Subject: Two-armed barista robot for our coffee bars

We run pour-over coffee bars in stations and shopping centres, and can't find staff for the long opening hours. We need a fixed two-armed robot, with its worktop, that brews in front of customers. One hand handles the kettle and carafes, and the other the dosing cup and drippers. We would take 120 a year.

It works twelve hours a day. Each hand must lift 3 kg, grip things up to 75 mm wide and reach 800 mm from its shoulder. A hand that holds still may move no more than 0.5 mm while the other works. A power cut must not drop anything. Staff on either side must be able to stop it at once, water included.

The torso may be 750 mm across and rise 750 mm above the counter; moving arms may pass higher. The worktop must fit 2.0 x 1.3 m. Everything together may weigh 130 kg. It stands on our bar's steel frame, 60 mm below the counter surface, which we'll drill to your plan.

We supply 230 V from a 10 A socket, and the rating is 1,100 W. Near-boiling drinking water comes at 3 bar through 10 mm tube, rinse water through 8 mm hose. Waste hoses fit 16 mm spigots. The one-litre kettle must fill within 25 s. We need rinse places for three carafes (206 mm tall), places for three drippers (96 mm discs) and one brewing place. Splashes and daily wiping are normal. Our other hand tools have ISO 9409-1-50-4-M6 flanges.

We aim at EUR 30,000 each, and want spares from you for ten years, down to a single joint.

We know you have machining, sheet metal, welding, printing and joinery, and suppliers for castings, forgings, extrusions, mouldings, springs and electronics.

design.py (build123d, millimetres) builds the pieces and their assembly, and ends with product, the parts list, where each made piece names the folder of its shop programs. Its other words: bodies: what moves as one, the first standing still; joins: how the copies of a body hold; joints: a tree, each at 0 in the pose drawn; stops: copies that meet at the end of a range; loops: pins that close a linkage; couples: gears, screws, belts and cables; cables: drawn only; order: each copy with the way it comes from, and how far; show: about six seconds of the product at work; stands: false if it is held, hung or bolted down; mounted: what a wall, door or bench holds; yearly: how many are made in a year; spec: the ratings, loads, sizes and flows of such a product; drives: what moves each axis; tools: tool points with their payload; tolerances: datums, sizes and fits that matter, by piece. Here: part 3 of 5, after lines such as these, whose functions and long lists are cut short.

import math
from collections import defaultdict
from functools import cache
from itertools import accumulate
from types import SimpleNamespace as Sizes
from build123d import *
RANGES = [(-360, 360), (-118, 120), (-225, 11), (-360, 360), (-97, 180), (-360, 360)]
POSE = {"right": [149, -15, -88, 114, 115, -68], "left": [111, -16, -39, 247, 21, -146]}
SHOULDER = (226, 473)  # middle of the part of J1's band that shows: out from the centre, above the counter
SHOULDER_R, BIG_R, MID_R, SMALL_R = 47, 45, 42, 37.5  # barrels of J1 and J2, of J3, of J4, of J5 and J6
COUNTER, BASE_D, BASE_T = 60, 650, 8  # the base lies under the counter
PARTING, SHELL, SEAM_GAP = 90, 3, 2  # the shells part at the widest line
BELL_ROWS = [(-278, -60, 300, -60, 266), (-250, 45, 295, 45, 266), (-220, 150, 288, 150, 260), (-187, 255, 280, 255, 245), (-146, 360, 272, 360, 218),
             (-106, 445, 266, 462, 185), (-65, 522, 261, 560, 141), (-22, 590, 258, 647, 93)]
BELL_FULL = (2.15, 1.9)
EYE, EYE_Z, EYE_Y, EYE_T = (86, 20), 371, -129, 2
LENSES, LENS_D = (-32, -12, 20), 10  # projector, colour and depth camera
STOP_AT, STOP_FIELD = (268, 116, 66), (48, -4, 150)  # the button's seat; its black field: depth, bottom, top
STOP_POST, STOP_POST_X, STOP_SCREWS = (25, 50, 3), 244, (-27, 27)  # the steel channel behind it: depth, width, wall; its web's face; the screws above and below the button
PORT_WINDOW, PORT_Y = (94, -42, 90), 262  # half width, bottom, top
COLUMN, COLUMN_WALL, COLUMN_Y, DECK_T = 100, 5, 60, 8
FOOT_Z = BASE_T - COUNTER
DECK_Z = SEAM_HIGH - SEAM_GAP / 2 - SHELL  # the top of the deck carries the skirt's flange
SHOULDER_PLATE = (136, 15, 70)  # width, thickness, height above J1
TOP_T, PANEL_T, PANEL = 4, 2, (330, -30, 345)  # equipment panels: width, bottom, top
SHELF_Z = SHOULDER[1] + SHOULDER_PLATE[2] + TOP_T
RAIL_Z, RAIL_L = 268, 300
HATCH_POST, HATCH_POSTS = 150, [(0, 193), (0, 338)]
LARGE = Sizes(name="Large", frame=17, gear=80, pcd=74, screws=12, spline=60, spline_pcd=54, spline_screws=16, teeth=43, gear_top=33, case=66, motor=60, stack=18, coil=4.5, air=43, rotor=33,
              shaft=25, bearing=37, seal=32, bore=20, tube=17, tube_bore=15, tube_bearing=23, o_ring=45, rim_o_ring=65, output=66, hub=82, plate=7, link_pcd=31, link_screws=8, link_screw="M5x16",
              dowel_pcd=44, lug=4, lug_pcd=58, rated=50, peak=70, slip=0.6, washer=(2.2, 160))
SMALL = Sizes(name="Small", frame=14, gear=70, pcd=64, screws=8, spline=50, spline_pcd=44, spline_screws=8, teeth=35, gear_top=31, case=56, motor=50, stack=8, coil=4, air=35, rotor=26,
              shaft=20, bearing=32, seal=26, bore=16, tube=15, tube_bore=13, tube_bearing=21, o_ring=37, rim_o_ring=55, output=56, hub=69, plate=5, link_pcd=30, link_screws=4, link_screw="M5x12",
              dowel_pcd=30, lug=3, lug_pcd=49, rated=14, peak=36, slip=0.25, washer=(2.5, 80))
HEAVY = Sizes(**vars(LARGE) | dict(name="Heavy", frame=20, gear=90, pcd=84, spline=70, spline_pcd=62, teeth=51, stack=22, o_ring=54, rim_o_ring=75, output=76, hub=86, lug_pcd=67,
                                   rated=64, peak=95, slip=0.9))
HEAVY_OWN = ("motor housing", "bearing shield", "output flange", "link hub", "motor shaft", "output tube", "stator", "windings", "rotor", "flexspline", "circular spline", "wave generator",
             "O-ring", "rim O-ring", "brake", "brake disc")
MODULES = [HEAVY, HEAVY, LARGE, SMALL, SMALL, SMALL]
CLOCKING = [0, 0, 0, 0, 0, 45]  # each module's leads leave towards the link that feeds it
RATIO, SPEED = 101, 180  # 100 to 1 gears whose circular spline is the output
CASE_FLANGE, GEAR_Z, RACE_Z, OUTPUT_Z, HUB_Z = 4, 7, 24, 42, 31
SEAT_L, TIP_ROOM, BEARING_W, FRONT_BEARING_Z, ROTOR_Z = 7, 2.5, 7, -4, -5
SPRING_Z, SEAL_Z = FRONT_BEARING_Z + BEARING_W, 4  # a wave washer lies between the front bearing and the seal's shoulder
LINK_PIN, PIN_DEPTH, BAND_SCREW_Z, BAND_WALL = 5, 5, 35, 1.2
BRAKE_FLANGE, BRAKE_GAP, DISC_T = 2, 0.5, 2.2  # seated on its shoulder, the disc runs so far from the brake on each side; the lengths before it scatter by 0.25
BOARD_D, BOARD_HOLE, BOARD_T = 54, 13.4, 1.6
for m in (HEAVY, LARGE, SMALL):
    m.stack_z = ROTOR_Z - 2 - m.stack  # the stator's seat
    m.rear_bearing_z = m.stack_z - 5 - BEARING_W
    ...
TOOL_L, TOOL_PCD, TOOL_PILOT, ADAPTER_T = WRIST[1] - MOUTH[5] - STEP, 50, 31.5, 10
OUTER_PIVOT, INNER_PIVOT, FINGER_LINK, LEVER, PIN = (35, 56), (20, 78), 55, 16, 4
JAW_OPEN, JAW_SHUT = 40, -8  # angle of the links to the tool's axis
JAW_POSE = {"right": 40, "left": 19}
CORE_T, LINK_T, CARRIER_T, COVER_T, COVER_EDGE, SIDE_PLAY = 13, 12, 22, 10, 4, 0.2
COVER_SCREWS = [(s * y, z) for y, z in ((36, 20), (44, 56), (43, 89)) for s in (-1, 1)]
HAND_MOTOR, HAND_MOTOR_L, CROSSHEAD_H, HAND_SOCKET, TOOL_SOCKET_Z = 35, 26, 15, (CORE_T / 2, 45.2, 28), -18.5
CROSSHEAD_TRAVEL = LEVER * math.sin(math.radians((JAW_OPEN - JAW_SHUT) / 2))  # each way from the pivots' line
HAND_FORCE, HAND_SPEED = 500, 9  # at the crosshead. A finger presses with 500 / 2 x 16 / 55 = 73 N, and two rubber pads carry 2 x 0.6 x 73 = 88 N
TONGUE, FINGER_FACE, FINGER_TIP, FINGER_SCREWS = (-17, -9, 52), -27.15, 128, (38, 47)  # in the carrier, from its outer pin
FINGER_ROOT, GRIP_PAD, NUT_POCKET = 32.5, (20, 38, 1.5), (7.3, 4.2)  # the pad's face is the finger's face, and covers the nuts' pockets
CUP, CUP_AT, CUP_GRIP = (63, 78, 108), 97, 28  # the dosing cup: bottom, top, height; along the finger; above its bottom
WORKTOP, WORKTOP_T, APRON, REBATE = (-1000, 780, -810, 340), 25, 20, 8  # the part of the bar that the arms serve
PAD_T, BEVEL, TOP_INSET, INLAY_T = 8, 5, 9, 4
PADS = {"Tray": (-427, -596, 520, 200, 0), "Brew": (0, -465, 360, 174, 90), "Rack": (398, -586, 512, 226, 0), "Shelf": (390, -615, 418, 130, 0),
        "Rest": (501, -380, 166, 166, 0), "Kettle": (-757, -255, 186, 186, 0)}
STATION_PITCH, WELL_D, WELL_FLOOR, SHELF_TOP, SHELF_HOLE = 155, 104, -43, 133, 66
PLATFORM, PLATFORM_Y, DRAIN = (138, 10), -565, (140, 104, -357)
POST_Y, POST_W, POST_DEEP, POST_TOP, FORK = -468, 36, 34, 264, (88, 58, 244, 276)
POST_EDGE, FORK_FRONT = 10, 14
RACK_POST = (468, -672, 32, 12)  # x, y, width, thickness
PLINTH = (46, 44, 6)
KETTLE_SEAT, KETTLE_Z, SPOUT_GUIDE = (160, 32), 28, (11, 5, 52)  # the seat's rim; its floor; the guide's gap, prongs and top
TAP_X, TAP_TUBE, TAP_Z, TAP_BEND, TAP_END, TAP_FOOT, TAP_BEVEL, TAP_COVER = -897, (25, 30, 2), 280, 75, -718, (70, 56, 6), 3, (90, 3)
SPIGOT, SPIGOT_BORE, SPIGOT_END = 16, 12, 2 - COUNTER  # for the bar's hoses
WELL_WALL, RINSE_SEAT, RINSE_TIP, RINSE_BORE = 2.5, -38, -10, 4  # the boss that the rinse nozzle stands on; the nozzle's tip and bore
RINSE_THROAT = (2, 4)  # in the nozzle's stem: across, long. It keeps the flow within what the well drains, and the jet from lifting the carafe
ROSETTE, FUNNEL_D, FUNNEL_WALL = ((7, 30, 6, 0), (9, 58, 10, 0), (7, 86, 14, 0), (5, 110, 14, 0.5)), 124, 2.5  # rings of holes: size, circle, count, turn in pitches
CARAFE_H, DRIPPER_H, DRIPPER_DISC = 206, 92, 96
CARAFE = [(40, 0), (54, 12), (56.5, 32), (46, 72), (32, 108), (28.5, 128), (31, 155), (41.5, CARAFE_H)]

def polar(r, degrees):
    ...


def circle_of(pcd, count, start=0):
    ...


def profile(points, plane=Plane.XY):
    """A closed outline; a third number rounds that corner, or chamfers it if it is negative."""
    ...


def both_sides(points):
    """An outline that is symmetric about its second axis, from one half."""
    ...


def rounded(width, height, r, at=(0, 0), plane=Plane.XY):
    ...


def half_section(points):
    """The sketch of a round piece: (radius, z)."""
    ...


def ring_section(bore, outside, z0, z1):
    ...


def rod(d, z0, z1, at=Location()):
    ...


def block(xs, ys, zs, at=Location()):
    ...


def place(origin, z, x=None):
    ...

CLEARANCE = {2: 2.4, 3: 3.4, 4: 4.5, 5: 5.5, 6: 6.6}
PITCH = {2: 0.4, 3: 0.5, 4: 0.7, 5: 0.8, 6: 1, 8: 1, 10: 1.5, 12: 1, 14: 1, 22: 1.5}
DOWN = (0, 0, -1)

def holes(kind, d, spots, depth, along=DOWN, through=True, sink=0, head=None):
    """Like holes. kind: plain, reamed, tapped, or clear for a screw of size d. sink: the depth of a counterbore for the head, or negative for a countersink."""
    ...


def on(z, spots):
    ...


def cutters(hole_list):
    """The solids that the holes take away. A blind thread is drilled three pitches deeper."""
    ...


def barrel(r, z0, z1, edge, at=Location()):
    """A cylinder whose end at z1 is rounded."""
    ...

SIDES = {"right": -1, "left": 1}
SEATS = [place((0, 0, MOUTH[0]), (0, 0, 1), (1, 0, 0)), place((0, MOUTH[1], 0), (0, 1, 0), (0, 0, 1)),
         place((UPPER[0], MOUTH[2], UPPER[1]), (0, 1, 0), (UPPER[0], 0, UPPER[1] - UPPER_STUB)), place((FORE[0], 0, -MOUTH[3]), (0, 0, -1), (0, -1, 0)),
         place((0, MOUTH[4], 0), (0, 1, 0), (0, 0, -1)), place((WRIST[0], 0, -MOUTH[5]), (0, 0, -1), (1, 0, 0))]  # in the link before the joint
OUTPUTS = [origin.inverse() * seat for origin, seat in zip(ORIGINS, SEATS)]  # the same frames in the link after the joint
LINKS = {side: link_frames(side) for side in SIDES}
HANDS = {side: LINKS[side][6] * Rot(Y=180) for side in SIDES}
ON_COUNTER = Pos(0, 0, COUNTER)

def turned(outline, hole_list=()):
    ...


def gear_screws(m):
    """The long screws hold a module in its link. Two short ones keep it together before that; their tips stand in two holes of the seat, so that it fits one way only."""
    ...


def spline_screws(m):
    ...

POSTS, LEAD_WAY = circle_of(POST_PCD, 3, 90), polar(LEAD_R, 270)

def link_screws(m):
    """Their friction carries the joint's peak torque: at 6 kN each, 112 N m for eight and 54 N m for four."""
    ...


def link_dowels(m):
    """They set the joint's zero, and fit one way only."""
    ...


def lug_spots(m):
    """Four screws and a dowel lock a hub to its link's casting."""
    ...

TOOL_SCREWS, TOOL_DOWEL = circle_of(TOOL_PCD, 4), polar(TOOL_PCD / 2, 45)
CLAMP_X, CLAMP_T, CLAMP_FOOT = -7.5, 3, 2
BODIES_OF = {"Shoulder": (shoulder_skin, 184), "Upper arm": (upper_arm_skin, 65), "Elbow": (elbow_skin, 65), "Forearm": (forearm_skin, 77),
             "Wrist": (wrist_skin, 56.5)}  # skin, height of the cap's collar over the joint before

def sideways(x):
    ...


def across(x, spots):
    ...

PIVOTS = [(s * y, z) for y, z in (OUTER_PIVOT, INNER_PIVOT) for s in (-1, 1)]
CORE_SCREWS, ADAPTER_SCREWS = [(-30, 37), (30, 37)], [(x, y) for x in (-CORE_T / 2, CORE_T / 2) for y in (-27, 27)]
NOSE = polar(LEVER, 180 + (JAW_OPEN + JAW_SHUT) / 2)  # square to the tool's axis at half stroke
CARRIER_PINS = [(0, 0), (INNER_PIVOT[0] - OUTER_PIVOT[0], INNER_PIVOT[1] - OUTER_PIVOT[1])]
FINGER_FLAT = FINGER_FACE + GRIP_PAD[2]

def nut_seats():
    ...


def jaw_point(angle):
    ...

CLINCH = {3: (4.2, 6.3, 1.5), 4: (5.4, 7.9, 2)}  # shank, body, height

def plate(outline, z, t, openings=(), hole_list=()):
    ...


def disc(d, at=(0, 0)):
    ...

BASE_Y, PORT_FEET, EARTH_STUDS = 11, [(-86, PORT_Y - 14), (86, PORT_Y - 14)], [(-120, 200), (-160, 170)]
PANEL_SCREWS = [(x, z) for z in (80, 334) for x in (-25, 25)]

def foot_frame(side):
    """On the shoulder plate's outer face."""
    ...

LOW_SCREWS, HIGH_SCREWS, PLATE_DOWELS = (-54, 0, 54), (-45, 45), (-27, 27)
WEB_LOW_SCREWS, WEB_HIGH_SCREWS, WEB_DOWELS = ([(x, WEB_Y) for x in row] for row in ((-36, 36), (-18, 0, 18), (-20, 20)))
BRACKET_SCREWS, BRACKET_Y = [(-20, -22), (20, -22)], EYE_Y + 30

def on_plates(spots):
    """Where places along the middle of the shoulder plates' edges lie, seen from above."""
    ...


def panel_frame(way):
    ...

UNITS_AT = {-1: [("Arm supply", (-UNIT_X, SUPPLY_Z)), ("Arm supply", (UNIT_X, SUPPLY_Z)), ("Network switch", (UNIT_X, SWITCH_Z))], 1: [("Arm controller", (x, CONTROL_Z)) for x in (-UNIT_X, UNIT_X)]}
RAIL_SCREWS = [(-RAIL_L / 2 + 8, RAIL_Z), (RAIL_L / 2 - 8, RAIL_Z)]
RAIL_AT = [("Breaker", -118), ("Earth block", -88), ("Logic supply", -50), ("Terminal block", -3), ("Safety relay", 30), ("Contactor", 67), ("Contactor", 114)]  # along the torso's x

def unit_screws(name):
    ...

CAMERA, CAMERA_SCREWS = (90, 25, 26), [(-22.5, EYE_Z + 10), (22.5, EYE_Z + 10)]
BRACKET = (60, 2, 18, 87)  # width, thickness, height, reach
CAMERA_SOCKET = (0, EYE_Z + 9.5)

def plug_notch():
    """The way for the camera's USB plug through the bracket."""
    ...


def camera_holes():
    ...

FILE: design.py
def make_camera():
    with BuildPart() as camera:
        extrude(rounded(CAMERA[0], CAMERA[2], 8, (0, EYE_Z), Plane.XZ.offset(-BRACKET_Y)), CAMERA[1], (0, -1, 0))
        add([rod(LENS_D - 1, -1, 1, place((x, BRACKET_Y - CAMERA[1], EYE_Z), (0, 1, 0))) for x in LENSES], mode=Mode.SUBTRACT)
        extrude(rounded(8.4, 2.6, 1.2, CAMERA_SOCKET, Plane.XZ.offset(-BRACKET_Y)), 1, (0, -1, 0), mode=Mode.SUBTRACT)
        add(cutters(camera_holes()), mode=Mode.SUBTRACT)
    return camera.part


def angle_section(y, z, t, leg, height):
    """A sheet with one bend: upright from its outer corner (y, z), and a foot of that length along y."""
    s = math.copysign(1, leg)
    return profile([(y, z, 2 * t), (y + leg, z), (y + leg, z + t), (y + s * t, z + t, t), (y + s * t, z + height), (y, z + height)], Plane.YZ)


def make_camera_bracket():
    w, t, height, reach = BRACKET
    with BuildPart() as bracket:
        extrude(angle_section(BRACKET_Y, DECK_Z, t, reach, height), w / 2, both=True)
        extrude(plug_notch().moved(Plane.XZ.offset(-BRACKET_Y).location), t, (0, 1, 0), mode=Mode.SUBTRACT)
        add(cutters([*holes("clear", 4, on(DECK_Z + t, BRACKET_SCREWS), t), *holes("clear", 3, [(x, BRACKET_Y, z) for x, z in CAMERA_SCREWS], t, (0, 1, 0))]), mode=Mode.SUBTRACT)
    return bracket.part


PORT_PANEL, PORT_LEG = (200, 150), 24
PORT_FRAME = place((0, PORT_Y + PANEL_T, 0), (0, 1, 0), (-1, 0, 0))  # on the panel's outer face
COMPUTER, COMPUTER_AT, FAN, FAN_AT, INLET, INLET_AT = (140, 46, 100), (0, -17), 60, (-48, 50), (48, 28), (48, 50)
INNER_SOCKETS, SOCKET_DEPTH = {"network": (50, -17, 14, 12), "camera": (-31, -8, 13, 5.5), "light": (-4, -8, 13, 5.5), "supply": (-18, -26, 10, 6)}, 12  # in the torso: x, z, width, height
VALVE_SOCKET, RESET_AT, RESET_L = (0, 72), (0, 28), 20
COMPUTER_SCREWS = [(COMPUTER_AT[0] + x, COMPUTER_AT[1] + y) for x in (-64, 64) for y in (-15, 15)]
FAN_SCREWS, INLET_SCREWS = [(FAN_AT[0] + x, FAN_AT[1] + y) for x in (-25, 25) for y in (-25, 25)], [(INLET_AT[0], INLET_AT[1] + y) for y in (-20, 20)]


def port_openings():
    slots = [rounded(50 - 4 * abs(k) ** 1.7, 5, 2.4, (FAN_AT[0], FAN_AT[1] + 8 * k)) for k in range(-2, 3)]
    return [rounded(116, 34, 2, COMPUTER_AT), rounded(INLET[0] + 0.4, INLET[1] + 0.4, 0.5, INLET_AT), disc(8.4, VALVE_SOCKET), disc(12.3, RESET_AT), *slots,
            *(disc(CLEARANCE[3], p) for p in COMPUTER_SCREWS + FAN_SCREWS)]


def port_holes():
    return holes("plain", CLINCH[3][0], [(-x, PORT_Y + PANEL_T, z) for x, z in INLET_SCREWS], PANEL_T, (0, -1, 0))


def make_port_panel():
    with BuildPart() as ports:
        extrude(angle_section(PORT_Y + PANEL_T, FOOT_Z, PANEL_T, -PORT_LEG, PORT_PANEL[1]), PORT_PANEL[0] / 2, both=True)
        for opening in port_openings():
            extrude(opening.moved(PORT_FRAME), PANEL_T, (0, -1, 0), mode=Mode.SUBTRACT)
        add(cutters([*holes("clear", 4, on(FOOT_Z + PANEL_T, PORT_FEET), PANEL_T), *port_holes()]), mode=Mode.SUBTRACT)
    return ports.part


def behind_panel(spots):
    return holes("tapped", 3, on(-PANEL_T, spots), 7, DOWN, False)

def make_computer():
    """Two network sockets, one video output and four USB sockets look through the panel. Its other end looks into the torso, with the sockets for supply, arms, camera and light board."""
    (w, h, deep), (x, y) = COMPUTER, COMPUTER_AT
    sockets = [(-46, 0, 14, 12), (-28, 0, 14, 12), (-4, 0, 15, 5), *((u, v, 13, 5.5) for u in (22, 42) for v in (-5, 5))]
    with BuildPart() as computer:
        add(block((x - w / 2, x + w / 2), (y - h / 2, y + h / 2), (-PANEL_T, -PANEL_T - deep)))
        add([block((x + u - a / 2, x + u + a / 2), (y + v - b / 2, y + v + b / 2), (0, -PANEL_T - SOCKET_DEPTH)) for u, v, a, b in sockets], mode=Mode.SUBTRACT)
        extrude([rounded(a, b, 0.5, (-u, v), Plane.XY.offset(-PANEL_T - deep)) for u, v, a, b in INNER_SOCKETS.values()], SOCKET_DEPTH, (0, 0, 1), mode=Mode.SUBTRACT)
        add(cutters(behind_panel(COMPUTER_SCREWS)), mode=Mode.SUBTRACT)
    return computer.part


def make_fan():
    with BuildPart() as fan:
        extrude(rounded(FAN, FAN, 4, FAN_AT, Plane.XY.offset(-PANEL_T)), 25, DOWN)
        add(rod(FAN - 3, 0, -30, Pos(*FAN_AT)), mode=Mode.SUBTRACT)
        add(rod(26, -4, -25, Pos(*FAN_AT)))
        with Locations((*FAN_AT, -14.5)), PolarLocations(20.5, 7):
            Box(17, 1.2, 18, rotation=(45, 0, 0))
        add(cutters(behind_panel(FAN_SCREWS)), mode=Mode.SUBTRACT)
    return fan.part


def make_reset_button():
    return turned([(0, -RESET_L), (5, -RESET_L), (5, -12), (6, -12), (6, 0), (7, 0), (7, 1.5, -0.8), (4.5, 1.5), (4.5, 3, -0.5), (0, 3)])


def make_earth_lug():
    with BuildPart() as lug:
        revolve(ring_section(4.3, 8.5, 0, 1.4), Axis.Z)
        add([block((-9, -3), (-2, 2), (0.4, 1.4)), rod(5, 8, 16, place((0, 0, 2.8), (-1, 0, 0)))])
    return lug.part


def make_mains_inlet():
    """IEC 60320 C14 with switch, fuse and filter."""
    with BuildPart() as inlet:
        extrude(rounded(INLET[0] + 6, 48, 5, INLET_AT), 3, (0, 0, 1))
        extrude(rounded(*INLET, 2, INLET_AT), 55, DOWN)
        extrude(rounded(24, 17, 2, (INLET_AT[0] - 9, INLET_AT[1]), Plane.XY.offset(3)), 17, DOWN, mode=Mode.SUBTRACT)
        extrude(rounded(10, 18, 1, (INLET_AT[0] + 15, INLET_AT[1])), 6, (0, 0, 1))
        add(cutters(holes("clear", 3, on(3, INLET_SCREWS), 3)), mode=Mode.SUBTRACT)
    return inlet.part


# ---- Worktop and fixtures, in coordinates from the counter
def stadium(name, inset=0.0):
    x, y, length, width, turn = PADS[name]
    shape = SlotOverall(length - 2 * inset, width - 2 * inset, mode=Mode.PRIVATE).face() if length > width else disc(width - 2 * inset)
    return shape.moved(Pos(x, y) * Rot(Z=turn))


def stations(name):
    return [(PADS[name][0] + STATION_PITCH * k, PADS[name][1]) for k in (-1, 0, 1)]


def pair(x, y, dx, dy=0):
    return [(x - dx, y - dy), (x + dx, y + dy)]


# Each pad is screwed down from under the worktop; the posts' screws go right through their pads
PAD_SCREWS = {"Tray": pair(*PADS["Tray"][:2], STATION_PITCH / 2), "Brew": pair(0, PLATFORM_Y, 40), "Rack": pair(*PADS["Rack"][:2], STATION_PITCH / 2, 70),
              "Rest": pair(*PADS["Rest"][:2], 45), "Kettle": pair(*PADS["Kettle"][:2], 45)}
POST_SCREWS = {"Brew": pair(0, POST_Y, 0, 9), "Rack": pair(*RACK_POST[:2], 9)}
WASHER = (5.3, 15, 1.2)  # ISO 7093: it spreads a screw's force on the plywood
SHELF_SCREWS, TAP_SCREWS = pair(RACK_POST[0], PADS["Shelf"][1] - 8, 0, 12), pair(TAP_X, PADS["Kettle"][1], 25)
FORK_SCREWS, FORK_BACK = [(x, POST_TOP - 12) for x in (-7, 7)], PLATFORM_Y + FORK[0] / 2 - 5


def drain_outline(inset=0.0):
    w, h, y = DRAIN
    w, h = w / 2 - inset, h / 2 - inset
    return profile(both_sides([(w, y - h, 14 - inset), (w, y + h, 66 - inset)]))


def pad_openings(name):
    if name == "Brew":
        return [drain_outline()]
    if name == "Kettle":
        return [disc(SPIGOT + 1, PADS[name][:2])]
    return [disc({"Tray": WELL_D + 0.4, "Shelf": SHELF_HOLE, "Rack": FUNNEL_D + 0.4}[name], p) for p in stations(name)] if name in ("Tray", "Shelf", "Rack") else []


def pad(name):
    z = SHELF_TOP if name == "Shelf" else PAD_T
    return stadium(name), z - PAD_T, PAD_T, pad_openings(name), [*holes("tapped", 5, on(z, PAD_SCREWS.get(name, [])), PAD_T), *holes("clear", 5, on(z, POST_SCREWS.get(name, [])), PAD_T),
                                                                  *holes("clear", 4, on(z, SHELF_SCREWS * (name == "Shelf")), PAD_T, sink=4.2)]


def make_pad(name):
    outline, z, t, openings, hole_list = pad(name)
    with BuildPart() as rim:
        add(plate(outline, z, t))
        chamfer(rim.edges().group_by(Axis.Z)[-1], BEVEL)
        add(plate(outline, z, t, openings, hole_list), mode=Mode.INTERSECT)
    return rim.part


def rosette():
    return [(d, p) for d, pcd, count, turn in ROSETTE for p in circle_of(pcd, count, 360 / count * turn)]


def inlay(name):
    """The white plate that is bonded on a pad. The rack's lies loose over its funnels, to be lifted off and washed: it has three rosettes of drain holes, and a notch for the post."""
    openings = [disc({"Tray": WELL_D + 12.4, "Shelf": SHELF_HOLE}[name], p) for p in stations(name)] if name in ("Tray", "Shelf") else []
    if name == "Rack":
        x0, y0, width, t = RACK_POST
        openings = [disc(d, (x + u, y + v)) for x, y in stations(name) for d, (u, v) in rosette()] + [rounded(width + 1, t + 41, 0.4, (x0, y0 - 20))]
    return stadium(name, TOP_INSET), SHELF_TOP if name == "Shelf" else PAD_T, INLAY_T, openings, []


def make_inlay(name):
    return plate(*inlay(name))


def well_inside():
    """The line of a well's inner face, from its rim to the hole for its nozzle."""
    r, top = WELL_D / 2, PAD_T + INLAY_T
    return [(r + 1, top), (r - 2.7, top - 4), (r - 3, -4), (r - 8, -9), (r - 9, WELL_FLOOR), (15.4, WELL_FLOOR), (15, RINSE_SEAT), (NOZZLE_D / 2 + 0.1, RINSE_SEAT)]


def spigot(top, at=Location()):
    """A hose's spigot, with draft: (its body, its bore)."""
    cone = lambda d0, d1, z0, z1: Solid.make_cone(d0 / 2, d1 / 2, z1 - z0, Plane.XY.offset(z0)).moved(at)
    return cone(SPIGOT, SPIGOT + 0.5, SPIGOT_END, top), cone(SPIGOT_BORE, SPIGOT_BORE - 0.5, SPIGOT_END, top)


def make_well():
    """A rinsing well: the carafe stands mouth down round the nozzle and three pins. The spigot takes the waste hose, which bears no pressure; hoses and dosing valve are the bar's, and the stop valve in the rinse line is ours"""
    r, top, floor, t = WELL_D / 2, PAD_T + INLAY_T, WELL_FLOOR, WELL_WALL
    outside = [(NOZZLE_D / 2 + 0.1, RINSE_SEAT - t), (15 - t, RINSE_SEAT - t), (15.4 - t, floor - t), (r - 9 + t, floor - t),
               (r - 8 + t, -10), (r - 3 + t, -5), (r, PAD_T), (r + 5.94, PAD_T), (r + 6, top)]
    waste, bore = spigot(floor, Pos(*polar(30, 30)))
    with BuildPart() as well:
        revolve(half_section(well_inside() + outside), Axis.Z)
        add([Solid.make_cone(2.1, 1.5, -floor, Plane((*p, floor))) for p in circle_of(36, 3, 90)])
        add(waste)
        add(bore, mode=Mode.SUBTRACT)
    return well.part


def rinse_nozzle():
    h, (throat, length) = RINSE_TIP - RINSE_SEAT, RINSE_THROAT
    outline = [(0, h), (4, h), (8, h - 6), (8, 4), (10, 2), (10, 0), (NOZZLE_D / 2, 0), (NOZZLE_D / 2, -NOZZLE_STEM, -0.7), (0, -NOZZLE_STEM)]
    return outline, [*holes("plain", RINSE_BORE, [(0, 0, h)], h + NOZZLE_STEM - length, through=False), *holes("plain", throat, [(0, 0, -NOZZLE_STEM)], length, (0, 0, 1))]


def make_rinse_nozzle():
    """Its stem passes the well's floor and screws into a push-in elbow, whose collet holds the rinse line: the line's pressure stays in metal."""
    return turned(*rinse_nozzle())


def funnel_inside():
    r = FUNNEL_D / 2 - FUNNEL_WALL
    return [(r, PAD_T), (r - 0.2, FUNNEL_WALL + 1), (r - 9, FUNNEL_WALL), (SPIGOT_BORE / 2 + 0.6, -20), (SPIGOT_BORE / 2, -WORKTOP_T - 20)]


def make_drip_funnel():
    """Bedded in sealant under a rosette, with a spigot for the bar's waste hose. Its pin stands in one of the rosette's holes and keeps the inlay in place"""
    r, (size, pin) = FUNNEL_D / 2, rosette()[-1]
    outside = [(SPIGOT / 2, -WORKTOP_T - 20), (SPIGOT / 2 + 0.6, -21.5), (r - 11, 0), (r - 0.2, 0), (r, PAD_T)]
    with BuildPart() as funnel:
        revolve(half_section(funnel_inside() + outside), Axis.Z)
        add(Solid.make_cone(size / 2 - 0.2, size / 2 - 0.5, PAD_T + 2, Plane((*pin, 1))))
    return funnel.part


def make_drain_cup():
    waste, bore = spigot(PAD_T + 2 - 29.5, Pos(0, DRAIN[2]))
    with BuildPart() as cup:
        extrude(drain_outline(0.15).moved(Pos(0, 0, PAD_T)), 30, DOWN)
        extrude(drain_outline(-3).moved(Pos(0, 0, PAD_T)), 1.2, (0, 0, 1))
        extrude(drain_outline(2.5).moved(Pos(0, 0, PAD_T + 2)), 29.5, DOWN, mode=Mode.SUBTRACT)
        add(waste)
        add(bore, mode=Mode.SUBTRACT)
    return cup.part


def platform():
    r, h = PLATFORM[0] / 2, PAD_T + PLATFORM[1]
    return [(0, PAD_T), (r - 4, PAD_T), (r - 4, PAD_T + 2), (r, PAD_T + 2), (r, h, 4), (0, h)], []


def make_platform():
    return turned(*platform())


def make_kettle_seat():
    """A hollow nylon saucer that takes no heat from the kettle. Its rim centres the kettle, and a fork guides the spout.
    The kettle stands on a notched ring, inside which the floor falls to a spigot for the bar's waste hose"""
    (d, top), (gap, prong, fork_top), wall = KETTLE_SEAT, SPOUT_GUIDE, 3
    r, edge, sump, end = d / 2, KETTLE_Z - 1.5, KETTLE_Z - 5, -WORKTOP_T - 20
    with BuildPart() as seat:
        revolve(half_section([(SPIGOT_BORE / 2, sump), (r - 20, edge), (r - 20, KETTLE_Z), (r - 11, KETTLE_Z), (r - 7, top), (r, top, 4), (r, PAD_T + 5), (r - 4, PAD_T + 5), (r - 4, PAD_T),
                              (r - 9, PAD_T), (r - 9, edge - wall), (30 + wall, sump - 1), (30 + wall, PAD_T), (30, PAD_T), (30, sump - 1.2), (SPIGOT / 2, sump - wall), (SPIGOT / 2, end, -0.8),
                              (SPIGOT_BORE / 2, end)]), Axis.Z)
        add([block((r - 21, r - 10), (-4, 4), (edge, top), Rot(Z=angle)) for angle in range(45, 360, 90)], mode=Mode.SUBTRACT)
        extrude(profile(both_sides([(gap / 2 + prong, KETTLE_Z), (gap / 2 + prong, fork_top, 1.5), (gap / 2 + 2, fork_top), (gap / 2, fork_top - 4), (gap / 2, KETTLE_Z + 12, 3)]), sideways(r - 9)), 7, (1, 0, 0))
    return seat.part


def plinth():
    return rounded(*PLINTH[:2], 3, (0, POST_Y)), PAD_T, PLINTH[2], [], holes("clear", 5, on(PAD_T + PLINTH[2], POST_SCREWS["Brew"]), PLINTH[2])


def make_plinth():
    return plate(*plinth())


POST_FOOT = PAD_T + PLINTH[2]


def brew_post():
    front, back, under = POST_Y - POST_DEEP / 2, POST_Y + POST_DEEP / 2, POST_TOP - 30
    outline = [(front, POST_FOOT), (back, POST_FOOT), (back + 5, POST_TOP, 72), (FORK_BACK, POST_TOP), (FORK_BACK, under), (front - 3, under, 34)]
    return outline, [*holes("tapped", 5, on(POST_FOOT, POST_SCREWS["Brew"]), 15, (0, 0, 1), False), *holes("tapped", 4, [(x, FORK_BACK, z) for x, z in FORK_SCREWS], 12, (0, 1, 0), False)]


def make_brew_post(drilled=True):
    outline, hole_list = brew_post()
    with BuildPart() as post:
        extrude(profile(outline, sideways(0)), POST_W / 2, both=True)
        fillet([e for e in post.edges() if abs(e.center().X) > POST_W / 2 - 0.1 and e.center().Z > POST_FOOT + 1 and e.center().Y > FORK_BACK + 0.1], POST_EDGE)
        if drilled:
            add(cutters(hole_list), mode=Mode.SUBTRACT)
    return post.part


def fork_holes():
    return holes("clear", 4, [(x, FORK[1] / 2 - 2, z) for x, z in FORK_SCREWS], 12, (0, 1, 0), sink=6)


def fork_ring():
    outside, inside, low, high = FORK
    return [(inside / 2, low), (outside / 2, low, -9), (outside / 2, high), (inside / 2, high)]


def make_brew_fork():
    """Open to the front: the dripper's disc lies on it."""
    with BuildPart() as fork:
        revolve(half_section(fork_ring()), Axis.Z)
        add([block((-50, 50), ys, FORK[2:]) for ys in ((-50, -FORK_FRONT), (FORK_BACK - PLATFORM_Y, 50))], mode=Mode.SUBTRACT)
        add(cutters(fork_holes()), mode=Mode.SUBTRACT)
    return fork.part


def rack_post():
    _, y, _, t = RACK_POST
    top, end = SHELF_TOP - PAD_T, PADS["Shelf"][1] + 14
    outline = [(y - t / 2, PAD_T), (y + t / 2, PAD_T), (y + t / 2, top - t, 12), (end, top - t), (end, top), (y - t / 2, top, 24)]
    return outline, [*holes("tapped", 5, on(PAD_T, POST_SCREWS["Rack"]), 15, (0, 0, 1), False), *holes("tapped", 4, on(top, SHELF_SCREWS), t)]


def make_rack_post(drilled=True):
    outline, hole_list = rack_post()
    with BuildPart() as post:
        extrude(profile(outline, sideways(RACK_POST[0])), RACK_POST[2] / 2, both=True)
        if drilled:
            add(cutters(hole_list), mode=Mode.SUBTRACT)
    return post.part


# The tap's tube only houses the waterway: a PTFE hose that holds 11 ml and stands clear of the walls, from the valve under the worktop to an elbow over the nozzle
TAP_Y, NOZZLE_X, NOZZLE_D, NOZZLE_STEM = PADS["Kettle"][1], PADS["Kettle"][0], 12, 8
HOSE, HOSE_BORE, HOSE_IN, VALVE_STEM = 8, 6, 12, 14  # HOSE_IN: how deep it sits in its push-in sockets
ORIFICE, JET_INSERT, NOZZLE_L = 2, (12, 8), 20  # the valve's restrictor passes 3 l/min at 3 bar, and fills the kettle in 20 s; the insert in the nozzle slows the jet to 1 m/s
TAP_FLOOR, HOSE_Z, ELBOW_SOCKET = TAP_Z - TAP_TUBE[0] / 2, TAP_Z + 2, 22


def tap_holes():
    return holes("plain", NOZZLE_D + 0.2, [(NOZZLE_X, TAP_Y, TAP_FLOOR)], TAP_TUBE[2], (0, 0, 1))


def make_tap_tube():
    w, h, wall = TAP_TUBE  # its bend is three times its depth
    with BuildPart() as tube:
        with BuildLine() as path:
            FilletPolyline((TAP_X, TAP_Y, TAP_FOOT[2]), (TAP_X, TAP_Y, TAP_Z), (TAP_END, TAP_Y, TAP_Z), radius=TAP_BEND)
        with BuildSketch(Plane((TAP_X, TAP_Y, TAP_FOOT[2]))):
            RectangleRounded(w, h, 1.5 * wall)
            RectangleRounded(w - 2 * wall, h - 2 * wall, 0.5 * wall, mode=Mode.SUBTRACT)
        sweep(path=path.line)
        add(cutters(tap_holes()), mode=Mode.SUBTRACT)
    return tube.part


def tap_foot():
    return rounded(*TAP_FOOT[:2], 6, (TAP_X, TAP_Y)), 0, TAP_FOOT[2], [], [*holes("tapped", 5, on(TAP_FOOT[2], TAP_SCREWS), TAP_FOOT[2]),
                                                                           *holes("tapped", VALVE_STEM, [(TAP_X, TAP_Y, TAP_FOOT[2])], TAP_FOOT[2])]


def make_tap_foot():
    outline, z, t, _, hole_list = tap_foot()
    with BuildPart() as foot:
        add(plate(outline, z, t))
        chamfer(foot.edges().group_by(Axis.Z)[-1], TAP_BEVEL)
        add(cutters(hole_list), mode=Mode.SUBTRACT)
    return foot.part


def make_tap_hose():
    start = (TAP_X, TAP_Y, TAP_FOOT[2] - HOSE_IN)
    with BuildPart() as hose:
        with BuildLine() as path:
            FilletPolyline(start, (TAP_X, TAP_Y, HOSE_Z), (NOZZLE_X - ELBOW_SOCKET + HOSE_IN, TAP_Y, HOSE_Z), radius=TAP_BEND)
        with BuildSketch(Plane(start)):
            Circle(HOSE / 2)
            Circle(HOSE_BORE / 2, mode=Mode.SUBTRACT)
        sweep(path=path.line)
    return hose.part


def make_hose_elbow():
    """It stands on the tube's floor, and the nozzle screws into it from below."""
    h = HOSE_Z - TAP_FLOOR - TAP_TUBE[2]
    level = place((0, 0, h), (-1, 0, 0))
    with BuildPart() as elbow:
        add([block((-8.5, 8.5), (-8.5, 8.5), (0, h + 6.5)), rod(13, 0, ELBOW_SOCKET, level)])
        add([rod(NOZZLE_D, 0, NOZZLE_STEM - 1), rod(HOSE_BORE + 1, 0, h + 4), rod(HOSE_BORE, 0, ELBOW_SOCKET, level), rod(HOSE - 0.06, ELBOW_SOCKET - HOSE_IN, ELBOW_SOCKET, level)], mode=Mode.SUBTRACT)
    return elbow.part


VALVE_Z, VALVE_COIL, VALVE_STUB = -44, 58, 62  # its axis; the ends of its coil and of its inlet


def make_water_valve():
    """Its stem screws into the tap's foot and takes the hose; the heater's stub looks to the front, the coil to the rear."""
    level, top = place((0, 0, VALVE_Z), (0, 1, 0)), TAP_FOOT[2]
    with BuildPart() as valve:
        add([rod(VALVE_STEM, 0, top), rod(18, VALVE_Z, 0), block((-12, 12), (-44, 14), (VALVE_Z - 12, VALVE_Z + 12)), rod(26, 14, VALVE_COIL, level), rod(10, -VALVE_STUB, -44, level)])
        add([rod(HOSE_BORE, VALVE_Z - 3, top), rod(HOSE - 0.06, top - HOSE_IN, top), rod(HOSE_BORE - 0.5, -VALVE_STUB, 0, level)], mode=Mode.SUBTRACT)
        add(rod(HOSE_BORE, -42, -40, level) - rod(ORIFICE, -42, -40, level))
    return valve.part


RINSE_VALVE_AT, RINSE_VALVE_SCREW, RINSE_VALVE_FOOT, RINSE_VALVE_COIL = (-800, 0), (20, 15), 3, 50  # its place; one of its two screws from there; its foot's thickness; the end of its coil


def make_rinse_stop_valve():
    """Screwed under the worktop. The bar's rinse hose passes through it along x, and its coil looks to the front."""
    top, stub, level = -WORKTOP_T, 34, place((0, 0, VALVE_Z), (1, 0, 0))
    with BuildPart() as valve:
        add([block((-12, 12), (-14, 14), (VALVE_Z - 12, top)), block((-26, 26), (-21, 21), (top - RINSE_VALVE_FOOT, top)),
             rod(26, 14, RINSE_VALVE_COIL, place((0, 0, VALVE_Z), (0, -1, 0))), rod(14, -stub, stub, level)])
        add([rod(HOSE_BORE, -stub, stub, level), *(rod(HOSE - 0.06, s * (stub - HOSE_IN), s * stub, level) for s in (-1, 1))], mode=Mode.SUBTRACT)
        add(cutters(holes("clear", 4, on(top - RINSE_VALVE_FOOT, pair(0, 0, *RINSE_VALVE_SCREW)), RINSE_VALVE_FOOT, (0, 0, 1))), mode=Mode.SUBTRACT)
    return valve.part


def make_tap_end():
    """The black cover on the tap's arm: it plugs the tube's end, and lies along its top."""
    (w, h, wall), (length, t) = TAP_TUBE, TAP_COVER
    top, section = TAP_Z + w / 2, lambda inset, r: rounded(h - 2 * inset, w - 2 * inset, r, (TAP_Y, TAP_Z), sideways(TAP_END))
    with BuildPart() as cover:
        extrude(profile([(TAP_END - length, top), (TAP_END, top), (TAP_END, TAP_FLOOR), (TAP_END + t, TAP_FLOOR, 1), (TAP_END + t, top + t, 2.5), (TAP_END - length + t, top + t, 2)], Plane.XZ.offset(-TAP_Y)),
                h / 2 - 0.5, both=True)
        extrude(section(wall + 0.15, 1.2), 8, (-1, 0, 0))
        extrude(section(2 * wall + 0.15, 0.5), 8, (-1, 0, 0), mode=Mode.SUBTRACT)
    return cover.part


def nozzle():
    return [(HOSE_BORE / 2, NOZZLE_STEM), (NOZZLE_D / 2, NOZZLE_STEM, -0.7), (NOZZLE_D / 2, 0), (9, 0), (9, -NOZZLE_L, -1), (HOSE_BORE / 2, -NOZZLE_L)], holes(
        "reamed", JET_INSERT[0] - 0.02, [(0, 0, -NOZZLE_L)], JET_INSERT[1] + 0.5, (0, 0, 1), False)


def make_nozzle():
    return turned(*nozzle())


def make_jet_insert():
    """Its honeycomb is drawn as seven holes"""
    d, length = JET_INSERT
    return turned([(0, 0), (d / 2, 0), (d / 2, length, -0.4), (0, length)], holes("plain", 3, on(length, [(0, 0), *circle_of(7.4, 6)]), length))


def skirt_opening():
    """4 clear of the skirt where it passes the worktop, and open to the rear."""
    (y0, z0, _, _, half), (y1, z1, *_) = BELL_ROWS[:2]
    deep, half, n = PARTING - y0 - (y1 - y0) * (-WORKTOP_T - z0) / (z1 - z0) + 4, half + 4, BELL_FULL[0]
    curve = [(x * (abs(x) ** n + y ** n) ** (-1 / n), y * (abs(x) ** n + y ** n) ** (-1 / n)) for x, y in (polar(1, 15 * k) for k in range(13))]
    nose = Edge.make_spline([Vector(half * x, PARTING - deep * y) for x, y in curve], [Vector(0, -1), Vector(0, 1)])
    return Face(Wire([nose, *Wire.make_polygon([(-half, PARTING), (-half, 400), (half, 400), (half, PARTING)], False).edges()]))


def worktop_holes():
    return [*holes("clear", 5, on(-WORKTOP_T, [*sum(PAD_SCREWS.values(), []), *sum(POST_SCREWS.values(), []), *TAP_SCREWS]), WORKTOP_T, (0, 0, 1),
                   sink=WASHER[2] + 1, head=WASHER[1] + 1),
            *holes("plain", 3.2, on(-WORKTOP_T, pair(*RINSE_VALVE_AT, *RINSE_VALVE_SCREW)), 12, (0, 0, 1), False)]


def worktop():
    x0, x1, y0, y1 = WORKTOP
    outline = (profile([(x0, y0), (x1, y0), (x1, y1), (x0, y1)]) - skirt_opening()).face()
    return outline, -WORKTOP_T, WORKTOP_T, [*(disc(WELL_D + 4, p) for p in stations("Tray") + stations("Rack")), drain_outline(-2), *(disc(22, (x, TAP_Y)) for x in (TAP_X, NOZZLE_X))], worktop_holes()


def apron_rebate():
    x0, x1, y0, y1 = WORKTOP
    return profile([(x0 - 1, y1 + 1), (x0 - 1, y0 - 1), (x1 + 1, y0 - 1), (x1 + 1, y1 + 1), (x1 - APRON, y1 + 1), (x1 - APRON, y0 + APRON), (x0 + APRON, y0 + APRON), (x0 + APRON, y1 + 1)])


def make_worktop():
    with BuildPart() as top:
        add(plate(*worktop()))
        extrude(apron_rebate().moved(Pos(0, 0, -WORKTOP_T)), REBATE, (0, 0, 1), mode=Mode.SUBTRACT)
    return top.part


APRON_H = COUNTER - WORKTOP_T + REBATE
APRON_L = {"Front": WORKTOP[1] - WORKTOP[0], "End": WORKTOP[3] - WORKTOP[2] - APRON}


def make_apron(which):
    with BuildPart() as apron:
        Box(APRON_L[which], APRON, APRON_H)
    return apron.part


# ---- Ware that the robot handles
def vessel(points, wall):
    """A thin round vessel with a flat floor, from the curve of its side."""
    lines = [[Vector(r - w, 0, max(z, points[0][1] + w)) for r, z in points] for w in (0, wall)]
    floor = [Vector(0, 0, line[0].Z) for line in lines]
    edges = [*(Edge.make_spline(line) for line in lines), Edge.make_line(lines[0][-1], lines[1][-1]), *Wire.make_polygon([lines[0][0], *floor, lines[1][0]], False).edges()]
    return Solid.revolve(Face(Wire(edges)), 360, Axis.Z)


def make_carafe():
    with BuildPart() as carafe:
        add(vessel(CARAFE, 1.8))
    return carafe.part


COLLAR = [(28, 106), (40, 106, 5), (39, 122, 4), (35, 129, 3), (39, 136, 4), (39, 152, 5), (28, 152)]
TIE_R, TIE_Z, TIE_D, BEAD = 39, 129, 4.4, (14, -50)  # the leather tie in the collar's waist; its bead: size, angle


def make_carafe_collar():
    """Two wooden halves, drawn as one with their seams."""
    with BuildPart() as collar:
        revolve(half_section(COLLAR), Axis.Z)
        add(vessel(CARAFE, 9), mode=Mode.SUBTRACT)
        add([block((-0.4, 0.4), (s * 34, s * 45), (100, 160)) for s in (-1, 1)], mode=Mode.SUBTRACT)
    return collar.part


def make_carafe_tie():
    """Two turns round the collar, and two knotted tails."""
    with BuildPart() as tie:
        with BuildSketch(Plane.XZ), Locations(*((TIE_R, TIE_Z + s * 0.4 * TIE_D) for s in (-1, 1))):
            Circle(TIE_D / 2)
        revolve(axis=Axis.Z)
        for s in (-1, 1):
            tail = Rot(Z=180 + 8 * s) * place((TIE_R, 0, TIE_Z + s * 0.4 * TIE_D), (1, s * 0.3, s * 0.5))
            add([rod(3, 0, 16, tail), barrel(3, 14, 20, 2.5, tail)])
        revolve(half_section(COLLAR), Axis.Z, mode=Mode.SUBTRACT)
    return tie.part


def make_carafe_bead():
    with BuildPart() as bead:
        with Locations((*polar(TIE_R + TIE_D / 2 + BEAD[0] / 2 - 1, BEAD[1]), TIE_Z)):
            Sphere(BEAD[0] / 2)
        add(rod(2 * TIE_R + TIE_D, TIE_Z - BEAD[0], TIE_Z + BEAD[0]), mode=Mode.SUBTRACT)
    return bead.part


def make_dripper():
    """A cone with a rolled lip, ribbed over the lower two thirds."""
    foot, low, top, wall = 8, 19, 59, 2.5
    radius = lambda z: low + (top - low) * (z - foot) / (DRIPPER_H - foot)
    rib = half_section([(radius(foot) - 1, foot), (radius(foot) + 1.5, foot), (radius(66) + 1.5, 66), (radius(70) - 1, 70)])
    with BuildPart() as dripper:
        revolve(half_section([(low - wall, foot), (low, foot), (radius(DRIPPER_H - 3), DRIPPER_H - 3), (top + 1, DRIPPER_H - 3, 1), (top + 1, DRIPPER_H, 1), (top - wall, DRIPPER_H)]), Axis.Z)
        extrude([rib.moved(Rot(Z=18 * k)) for k in range(20)], 1.2, both=True)
    return dripper.part


def make_dripper_disc():
    return turned([(14, 0), (DRIPPER_DISC / 2, 0), (DRIPPER_DISC / 2, 6, 2), (24, 8), (14, 8)])


HANDLE_Z = (HANDS["right"] * Pos(Z=jaw_point(0)[1] + TONGUE[2])).position.Z - COUNTER - KETTLE_Z  # midway between the right fingers


HANDLE = [(-41.7, -8), (-56, -8), (-56, -16), (-63, -16), (-65, -13), (-88.5, -13), (-90.5, -16), (-99, -16, 3), (-112, -30), (-120, -24), (-102, 16, 5), (-90.5, 16), (-88.5, 13), (-65, 13),
          (-63, 16), (-56, 16), (-56, 8), (-39.6, 8)]  # the fingers sit between its shoulders, so that it can't slide when it is tipped


def make_kettle():
    with BuildPart() as kettle:
        add(vessel([(67.5, 0), (60, 30), (51, 70), (43, 110), (39.5, 135), (41, 150)], 1))
        with BuildLine(Plane.XZ) as neck:
            FilletPolyline((59, 20), (99, 20), (105, 132), (128, 150), radius=28)
        for r, mode in ((4.5, Mode.ADD), (3.5, Mode.SUBTRACT)):
            with BuildSketch(Plane((59, 0, 20), (0, 1, 0), (1, 0, 0))):
                Circle(r)
            sweep(path=neck.line, mode=mode)
        revolve(half_section([(40.6, 150), (40.6, 149), (22, 140), (22, 141), (39.6, 150)]), Axis.Z)  # the filling funnel
        extrude(profile([(x, HANDLE_Z + z, *r) for x, z, *r in HANDLE], Plane.XZ), 11, both=True)
    return kettle.part


# ---- Putting it together
PLACES, BODIES, JOINS, ORDER = defaultdict(list), {"torso": []}, [], []
JOINTS, STOPS, LOOPS, COUPLES, DRIVES, TOOLS, CABLES = [], [], [], [], [], [], []
UP, FLIP = (0, 0, 1), Rot(Y=180)


def put(kind, body, *places):
    """Places copies of a piece on a body, and gives their names."""
    names = [f"{kind}-{len(PLACES[kind]) + k + 1}" for k in range(len(places))]
    PLACES[kind] += places
    BODIES.setdefault(body, []).extend(names)
    return names


def point(at, p=(0, 0, 0)):
    return list((at * Pos(*p)).position)


def heading(at, way=UP):
    return list((Vector(point(at, way)) - at.position).normalized())


def step(names, at=None, way=UP, travel=60):
    """A step of the order: the copies come from this way, in this frame."""
    return {"put": names, "from": heading(at, way), "travel": travel} if at else {"put": names}


def aside(name, *steps):
    ORDER.append({"group": name, "steps": list(steps)})
    return ["@" + name]


def join(how, firsts, seconds):
    JOINS.extend([a, b, how] for a in firsts for b in seconds)


def screws(size, body, at, spots, way=UP, travel=40):
    """The step that drives screws whose heads bear at the spots and look this way."""
    return step(put("Screw " + size, body, *(at * place(p, way) for p in spots)), at, way, travel)


def hinge(name, on_body, moves, at, axis=UP, **more):
    JOINTS.append({"name": name, "type": "hinge", "on": on_body, "moves": moves, "at": point(at), "axis": heading(at, axis), **more})


def link(side, k):
    return f"{side} link {k}" if k else "torso"


def module_frame(side, k):
    return LINKS[side][k] * SEATS[k] * Rot(Z=CLOCKING[k])


def output_frame(side, k):
    return LINKS[side][k + 1] * OUTPUTS[k]


def kind_of(m, kind):
    return f"{(LARGE if m is HEAVY and kind not in HEAVY_OWN else m).name} {kind}"


def board_frame(side, k):
    return module_frame(side, k) * Pos(0, 0, MODULES[k].board_z) * FLIP


def board_steps(side, k, tube):
    """The drive board, with its heat sink, the clamp of the leads that come in, and the grip or slip ring of those that go out."""
    at, fixed, rear = board_frame(side, k), link(side, k), lambda names, travel=20: step(names, board_frame(side, k), travel=travel)
    steps = [rear(put(kind, fixed, at), 30) for kind in ("Heat sink", "Heat pad") if MODULES[k] is not SMALL]
    board = put("Drive board", fixed, at)
    if k < 5:
        middle = put("Lead grip", fixed, at)
        join("press", middle, board)
    else:
        case, bush, rotor, driver = (put("Slip ring " + kind, body, at) for kind, body in (("case", fixed), ("bush", fixed), ("rotor", link(side, 6)), ("driver", link(side, 6))))
        join("press", bush, case + board)
        join("press", driver, rotor + tube)
        middle = aside(side + " slip ring", step(case + rotor), rear(bush), step(driver, at, DOWN, 20))
    return [*steps, rear(board), rear(middle, 40), rear(put("Lead clamp", fixed, at)), screws("M3x8", fixed, at, on(BOARD_T + CLAMP_FOOT, POSTS[:1]), travel=20),
            screws("M3x6", fixed, at, on(BOARD_T, POSTS[1:]), travel=20)]


def fit_module(side, k):
    """Builds joint module k + 1 aside, and screws it into its seat."""
    m, at, out, name = MODULES[k], module_frame(side, k), output_frame(side, k), f"{side} J{k + 1}"
    fixed, spinning, moving = link(side, k), name + " rotor", link(side, k + 1)
    part = lambda kind, body, frame=at, z=0: put(kind_of(m, kind), body, frame * Pos(0, 0, z))
    housing, stator, windings, shield, washer, flexspline = (part(kind, fixed) for kind in ("motor housing", "stator", "windings", "bearing shield", "wave washer", "flexspline"))
    shaft, rotor, wave = (part(kind, spinning) for kind in ("motor shaft", "rotor", "wave generator"))
    spline, flange, tube = (part(kind, moving, out) for kind in ("circular spline", "output flange", "output tube"))
    seal, brake, output_ring = part("shaft seal", fixed, z=SEAL_Z), part("brake", fixed, z=m.rear_z), part("output encoder ring", moving, out, m.rear_z)
    brake_disc, motor_ring = (part(kind, spinning, z=m.rear_z) for kind in ("brake disc", "motor encoder ring"))
    rear, front = (part("bearing inner ring", spinning, z=z) + part("bearing outer ring", fixed, z=z) for z in (m.rear_bearing_z, FRONT_BEARING_Z))
    pilot = part("tube bearing inner ring", moving, out, m.tube_bearing_z) + part("tube bearing outer ring", spinning, z=m.tube_bearing_z)
    dowels = put("Dowel 5x10", moving, *(out * Pos(*p, OUTPUT_Z - PIN_DEPTH) for p in link_dowels(m)))
    posts = put("Board post", fixed, *(at * Pos(*p, m.rear_z - BRAKE_FLANGE) * FLIP for p in POSTS))
    join("glue", stator, housing)
    join("glue", rotor + brake_disc + motor_ring, shaft)
    join("glue", flange + output_ring, tube)
    join("press", wave + rear[:1] + front[:1], shaft)
    for inner, outer in ((seal + washer, shield), (dowels, flange), (pilot[:1], tube)):
        join("press", inner, outer)
    spindle = aside(name + " spindle", step(shaft), step(rotor, at))
    end = aside(name + " shield", step(shield), step(washer, at, DOWN, 20), step(seal, at, travel=20), step(part("rim O-ring", fixed, z=GEAR_Z - 0.3), at, travel=20))
    output = aside(name + " output", step(tube), step(pilot, at, DOWN, 110), step(flange, at, travel=30), step(dowels, at, travel=20),
                   step(part("O-ring", moving, out, m.gear_top + 0.3), at, DOWN, 110))
    long, short = gear_screws(m)
    module = aside(name, step(housing), step(stator + windings, at), step(rear, at), step(spindle, at, travel=90), step(front, at), step(end, at), step(flexspline + spline + wave, at),
                   screws("M3x25", fixed, at, on(RACE_Z, short)), step(output, at, travel=110),
                   screws("M3x10", moving, out, on(m.gear_top + 3.8, spline_screws(m))), step(brake + brake_disc, at, DOWN, 30), step(posts, at, DOWN, 30),
                   step(motor_ring, at, DOWN, 30), step(output_ring, at, DOWN, 30), *board_steps(side, k, tube))
    ORDER.extend([step(module, at, travel=90), screws("M3x30", fixed, at, on(RACE_Z, long))])
    hinge(name, fixed, moving, at, range=[end - POSE[side][k] for end in RANGES[k]])
    hinge(spinning, fixed, spinning, at)
    COUPLES.append({"follows": spinning, "drive": name, "ratio": RATIO, "between": wave + spline, "unit": True})
    DRIVES.append({"joint": name, "by": stator + rotor, "rated": m.rated, "peak": m.peak, "speed": SPEED, "brake": True})


BANDS = ["Shoulder band", "Shoulder band", "Large band", "Forearm band", "Narrow band", "Wrist band"]

def band_steps(side, k):
    out, body = output_frame(side, k), link(side, k + 1)
    return [step(put(BANDS[k], body, out), out, DOWN, 30), screws("M2x4", body, out, [(0, MODULES[k].hub / 2 + 1.03, BAND_SCREW_Z)], (0, 1, 0), 20)]


def fit_link(side, k):
    """The link that joint k + 1 turns, with its hub."""
    m, name, body, out = MODULES[k], list(BODIES_OF)[k], link(side, k + 1), output_frame(side, k)
    shell, cap, hub = put(name + " body", body, LINKS[side][k + 1]), put(name + " cap", body, LINKS[side][k + 1]), put(m.name + " link hub", body, out)
    lug_screws, (pin,) = lug_spots(m)
    dowel = put("Dowel 5x10", body, out * Pos(*pin, OUTPUT_Z + 0.5))
    join("glue", hub, shell)
    join("press", dowel, hub)
    join("snap", cap, shell)
    steps = [step(shell), step(aside(body + " hub", step(hub), step(dowel, out, travel=20)), out, DOWN),
             screws(f"M{m.lug}x{2 * m.lug + 2}", body, out, on(OUTPUT_Z + m.lug + 0.2, lug_screws), DOWN)]
    if BANDS[k] == "Narrow band":  # this one stays with the joint's housing
        band = put(BANDS[k], link(side, k), module_frame(side, k))
        join("glue", band, [f"Small motor housing-{len(PLACES['Small motor housing'])}"])
        ORDER.append(step(band, out))
    else:
        steps += band_steps(side, k)
    ORDER.append(step(aside(body, *steps), out))
    ORDER.extend([screws(m.link_screw, body, out, on(m.hub_top, link_screws(m)), travel=BODIES_OF[name][1]), step(cap, out, travel=40)])


def build_jaw(side, s, crosshead):
    """One parallelogram with its finger."""
    hand, angle, name = HANDS[side] * Rot(Z=90 - 90 * s), JAW_POSE[side], f"{side} jaw {1 if s > 0 else 2}"
    pivots, tip = [hand * Pos(0, *p) for p in (OUTER_PIVOT, INNER_PIVOT)], hand * Pos(0, *jaw_point(angle))
    knuckle, inner = (put(kind, f"{name} {kind.split()[1]}", at * Rot(X=-angle)) for kind, at in zip(("Outer knuckle", "Inner link"), pivots))
    carrier, finger = put("Finger carrier", name, tip), put("Cup finger" if side == "left" else "Kettle finger", name, tip)
    pins = put("Pin 4x22", name, *(tip * place((-CARRIER_T / 2, *p), (1, 0, 0)) for p in CARRIER_PINS))
    nuts, rubber = put("Nut M4", name, *(tip * at for at in nut_seats())), put("Grip pad", name, tip * place((0, FINGER_FLAT, FINGER_ROOT + 1.5 + GRIP_PAD[1] / 2), (0, -1, 0), (1, 0, 0)))
    join("press", pins, carrier)
    join("glue", rubber, finger)
    for body, at in zip((name + " knuckle", name + " link"), pivots):
        hinge(body, link(side, 6), body, at, (1, 0, 0))
    hinge(name, name + " knuckle", name, tip, (1, 0, 0))
    LOOPS.append({"between": [name + " link", name], "at": point(tip, (0, *CARRIER_PINS[1])), "axis": heading(hand, (1, 0, 0))})
    LOOPS.append({"type": "slot", "between": [crosshead, name + " knuckle"], "at": point(pivots[0] * Rot(X=-angle), (0, *NOSE)), "axis": heading(hand, (1, 0, 0)), "along": heading(hand, (0, 1, 0))})
    return aside(name, step(carrier), step(finger, tip, (0, -1, 0), 20), step(nuts, tip, (0, -1, 0), 20), screws("M4x16 button", name, tip, [(0, TONGUE[1], z) for z in FINGER_SCREWS], (0, 1, 0), 20),
                 step(rubber, tip, (0, -1, 0), 20), step(inner, tip, DOWN), step(knuckle, tip, DOWN), step(pins, tip, (1, 0, 0), 30))


def plug_frames(side):
    return [HANDS[side] * place(p, (0, 1, 0), (-1, 0, 0)) for p in ((0, SMALL_R, TOOL_SOCKET_Z), HAND_SOCKET)]


def fit_hand(side):
    hand, body, grip, out = HANDS[side], link(side, 6), side + " grip", output_frame(side, 5)
    flange, dowel, plugs = put("Tool flange", body, hand), put("Dowel 6x12", body, hand * Pos(*TOOL_DOWEL, -7.5)), put("Angled plug", body, *plug_frames(side))
    join("press", dowel, flange)
    ORDER.append(step(aside(side + " flange", step(flange), *band_steps(side, 5), step(dowel, hand, travel=20), step(plugs[:1], hand, (0, 1, 0), 20)), hand))
    ORDER.append(screws(SMALL.link_screw, body, out, on(SMALL.hub_top, link_screws(SMALL))))
    lift = LEVER * math.sin(math.radians(JAW_POSE[side] - (JAW_OPEN + JAW_SHUT) / 2))
    core, lid, motor = put("Gripper core", body, hand), put("Gripper lid", body, hand), put("Gripper motor", body, hand)
    screw, crosshead = put("Lead screw", grip + " rotor", hand), put("Crosshead", grip, hand * Pos(0, 0, OUTER_PIVOT[1] + lift))
    ends = [-CROSSHEAD_TRAVEL - lift, CROSSHEAD_TRAVEL - lift]
    JOINTS.append({"name": grip, "type": "slide", "on": body, "moves": grip, "at": point(hand, (0, 0, OUTER_PIVOT[1])), "axis": heading(hand), "range": ends})
    STOPS.extend({"joint": grip, "at": end, "between": crosshead + core} for end in ends)
    hinge(grip + " rotor", body, grip + " rotor", hand)
    COUPLES.append({"follows": grip + " rotor", "drive": grip, "ratio": -360 / PITCH[6], "between": screw + crosshead})
    DRIVES.append({"joint": grip, "by": motor + screw, "rated": HAND_FORCE, "peak": 1.5 * HAND_FORCE, "speed": HAND_SPEED})
    TOOLS.append({"on": flange[0], "at": point(hand, (0, 0, jaw_point(JAW_POSE[side])[1] + CUP_AT)), "payload_kg": 3})
    pins = put("Pin 4x24", body, *(hand * place((-12, *p), (1, 0, 0)) for p in PIVOTS))
    join("press", pins, core)
    servo = put("Servo plug", body, hand)
    join("press", servo, motor)
    drive = aside(side + " hand drive", step(motor + screw), step(crosshead, hand, travel=40), step(servo, hand, (0, 1, 0), 20))
    jaws, lidward = [build_jaw(side, s, grip) for s in (1, -1)], (-1, 0, 0)
    gripper = aside(side + " gripper", step(core), step(plugs[1:], hand, (0, 1, 0), 20), step(drive, hand, lidward, 40), *(step(jaw, hand, lidward, 30) for jaw in jaws), step(lid, hand, lidward, 30),
                    screws("M3x20", body, hand, across(4 - CORE_T, CORE_SCREWS), lidward, 30),
                    step(pins, hand, lidward, 30), step(put("Gripper adapter", body, hand), hand, DOWN, 30),
                    screws("M4x12", body, hand, on(4.5, ADAPTER_SCREWS), DOWN, 20))
    ORDER.extend([step(gripper, hand, travel=30), screws("M6x12", body, hand, on(ADAPTER_T - 6.2, TOOL_SCREWS[::2]))])
    for face in (hand, hand * Rot(Z=180)):
        ORDER.extend([step(put("Gripper cover", body, face), face, (1, 0, 0), 30), screws("M3x12", body, face, across(CORE_T + COVER_T - 3.5, COVER_SCREWS), (1, 0, 0), 20)])


def fixed(kind, at=Location()):
    return put(kind, "torso", ON_COUNTER * at)


def fasten(size, spots, way=UP, travel=30, at=ON_COUNTER):
    return screws(size, "torso", at, spots, way, travel)


def fit_frame():
    base, column, top = fixed("Base plate"), fixed("Column"), fixed("Deck")
    posts = sum((fixed("Stop post", Pos(s * STOP_POST_X, STOP_AT[1]) * Rot(Z=90 * s)) for s in SIDES.values()), [])
    join("weld", base + top, column)
    join("weld", posts, base)
    ORDER.extend([step(base), step(column + posts, ON_COUNTER), step(top, ON_COUNTER)])
    low, t = DECK_Z - SHOULDER[1], SHOULDER_PLATE[1]
    for side in SIDES:
        cheek = fixed("Shoulder plate", foot_frame(side))
        dowels = put("Dowel 6x12", "torso", *(ON_COUNTER * foot_frame(side) * place((low - 5, y, -t / 2), (1, 0, 0)) for y in PLATE_DOWELS))
        join("press", dowels, cheek)
        ORDER.append(step(aside(side + " shoulder plate", step(cheek), step(dowels, ON_COUNTER, DOWN, 20)), ON_COUNTER, travel=20))
    web, dowels = fixed("Shoulder web"), put("Dowel 6x12", "torso", *(ON_COUNTER * Pos(*p, DECK_Z - 5) for p in WEB_DOWELS))
    join("press", dowels, web)
    ORDER.append(step(aside("Web", step(web), step(dowels, ON_COUNTER, DOWN, 20)), ON_COUNTER, travel=20))
    ORDER.extend([fasten("M6x20", on(DECK_Z - DECK_T, on_plates(LOW_SCREWS) + WEB_LOW_SCREWS), DOWN), step(fixed("Top plate"), ON_COUNTER),
                  fasten("M4x12 countersunk", on(SHELF_Z, WEB_HIGH_SCREWS)), fasten("M5x12", on(SHELF_Z, on_plates(HIGH_SCREWS)))])


VALVE_PLUG, RESET_BUTTON = PORT_FRAME * Pos(*VALVE_SOCKET) * Rot(Z=-90), PORT_FRAME * Pos(*RESET_AT)


def fit_electrics():
    for way, name in ((-1, "Front panel"), (1, "Rear panel")):
        at = panel_frame(way)
        steps = [step(sheet := put(name, "torso", at))]
        for unit, (x, y) in UNITS_AT[way]:
            steps += [step(put(unit, "torso", at * Pos(x, y)), at), fasten("M4x6", on(-PANEL_T, unit_screws(unit)), DOWN, at=at * Pos(x, y))]
        if way > 0:
            rail, units = put("Rail", "torso", at * Pos(0, RAIL_Z)), sum((put(unit, "torso", at * Pos(-x, RAIL_Z)) for unit, x in RAIL_AT), [])
            nuts = put("Clinch nut M4", "torso", *(at * Pos(*p, -PANEL_T) * FLIP for p in RAIL_SCREWS))
            join("snap", units, rail)
            join("press", nuts, sheet)
            steps += [step(nuts, at, DOWN, 20), step(rail, at), fasten("M4x6", on(1, RAIL_SCREWS), at=at), step(units, at)]
        ORDER.append(step(aside(name, *steps), at))
        ORDER.append(fasten("M5x10", on(0, PANEL_SCREWS), at=at))
    ORDER.append(step(put("Hatch post", "torso", *(panel_frame(1) * Pos(*p) for p in HATCH_POSTS)), panel_frame(1), travel=30))
    eye = aside("Eye", step(fixed("Camera bracket")), step(fixed("Camera"), ON_COUNTER, (0, -1, 0)), fasten("M3x6", [(x, BRACKET_Y + BRACKET[1], z) for x, z in CAMERA_SCREWS], (0, 1, 0)))
    ORDER.extend([step(eye, ON_COUNTER), fasten("M4x8", on(DECK_Z + BRACKET[1], BRACKET_SCREWS))])
    at = ON_COUNTER * PORT_FRAME
    sheet, nuts = fixed("Port panel"), put("Clinch nut M3", "torso", *(at * Pos(*p, -PANEL_T) * FLIP for p in INLET_SCREWS))
    join("press", nuts, sheet)
    ports = aside("Ports", step(sheet), step(nuts, at, DOWN, 20), step(fixed("Angled plug", VALVE_PLUG), at, travel=20), step(fixed("Socket nut", VALVE_PLUG * Pos(0, 0, -PANEL_T) * FLIP), at, DOWN, 20),
                  step(fixed("Reset button", RESET_BUTTON), at, travel=40), step(fixed("Reset nut", RESET_BUTTON * Pos(0, 0, -PANEL_T) * FLIP), at, DOWN, 30),
                  step(fixed("Computer", PORT_FRAME) + fixed("Fan", PORT_FRAME), at, DOWN), fasten("M3x8", on(0, COMPUTER_SCREWS + FAN_SCREWS), at=at),
                  step(fixed("Mains inlet", PORT_FRAME), at, travel=70), fasten("M3x8", on(3, INLET_SCREWS), at=at))
    ORDER.extend([step(ports, at, travel=160), fasten("M4x8", on(FOOT_Z + PANEL_T, PORT_FEET), travel=15),
                  step(sum((fixed("Earth lug", Pos(*p, FOOT_Z) * Rot(Z=180)) for p in EARTH_STUDS), []), ON_COUNTER, travel=15), fasten("M4x8", on(FOOT_Z + 1.4, EARTH_STUDS))])
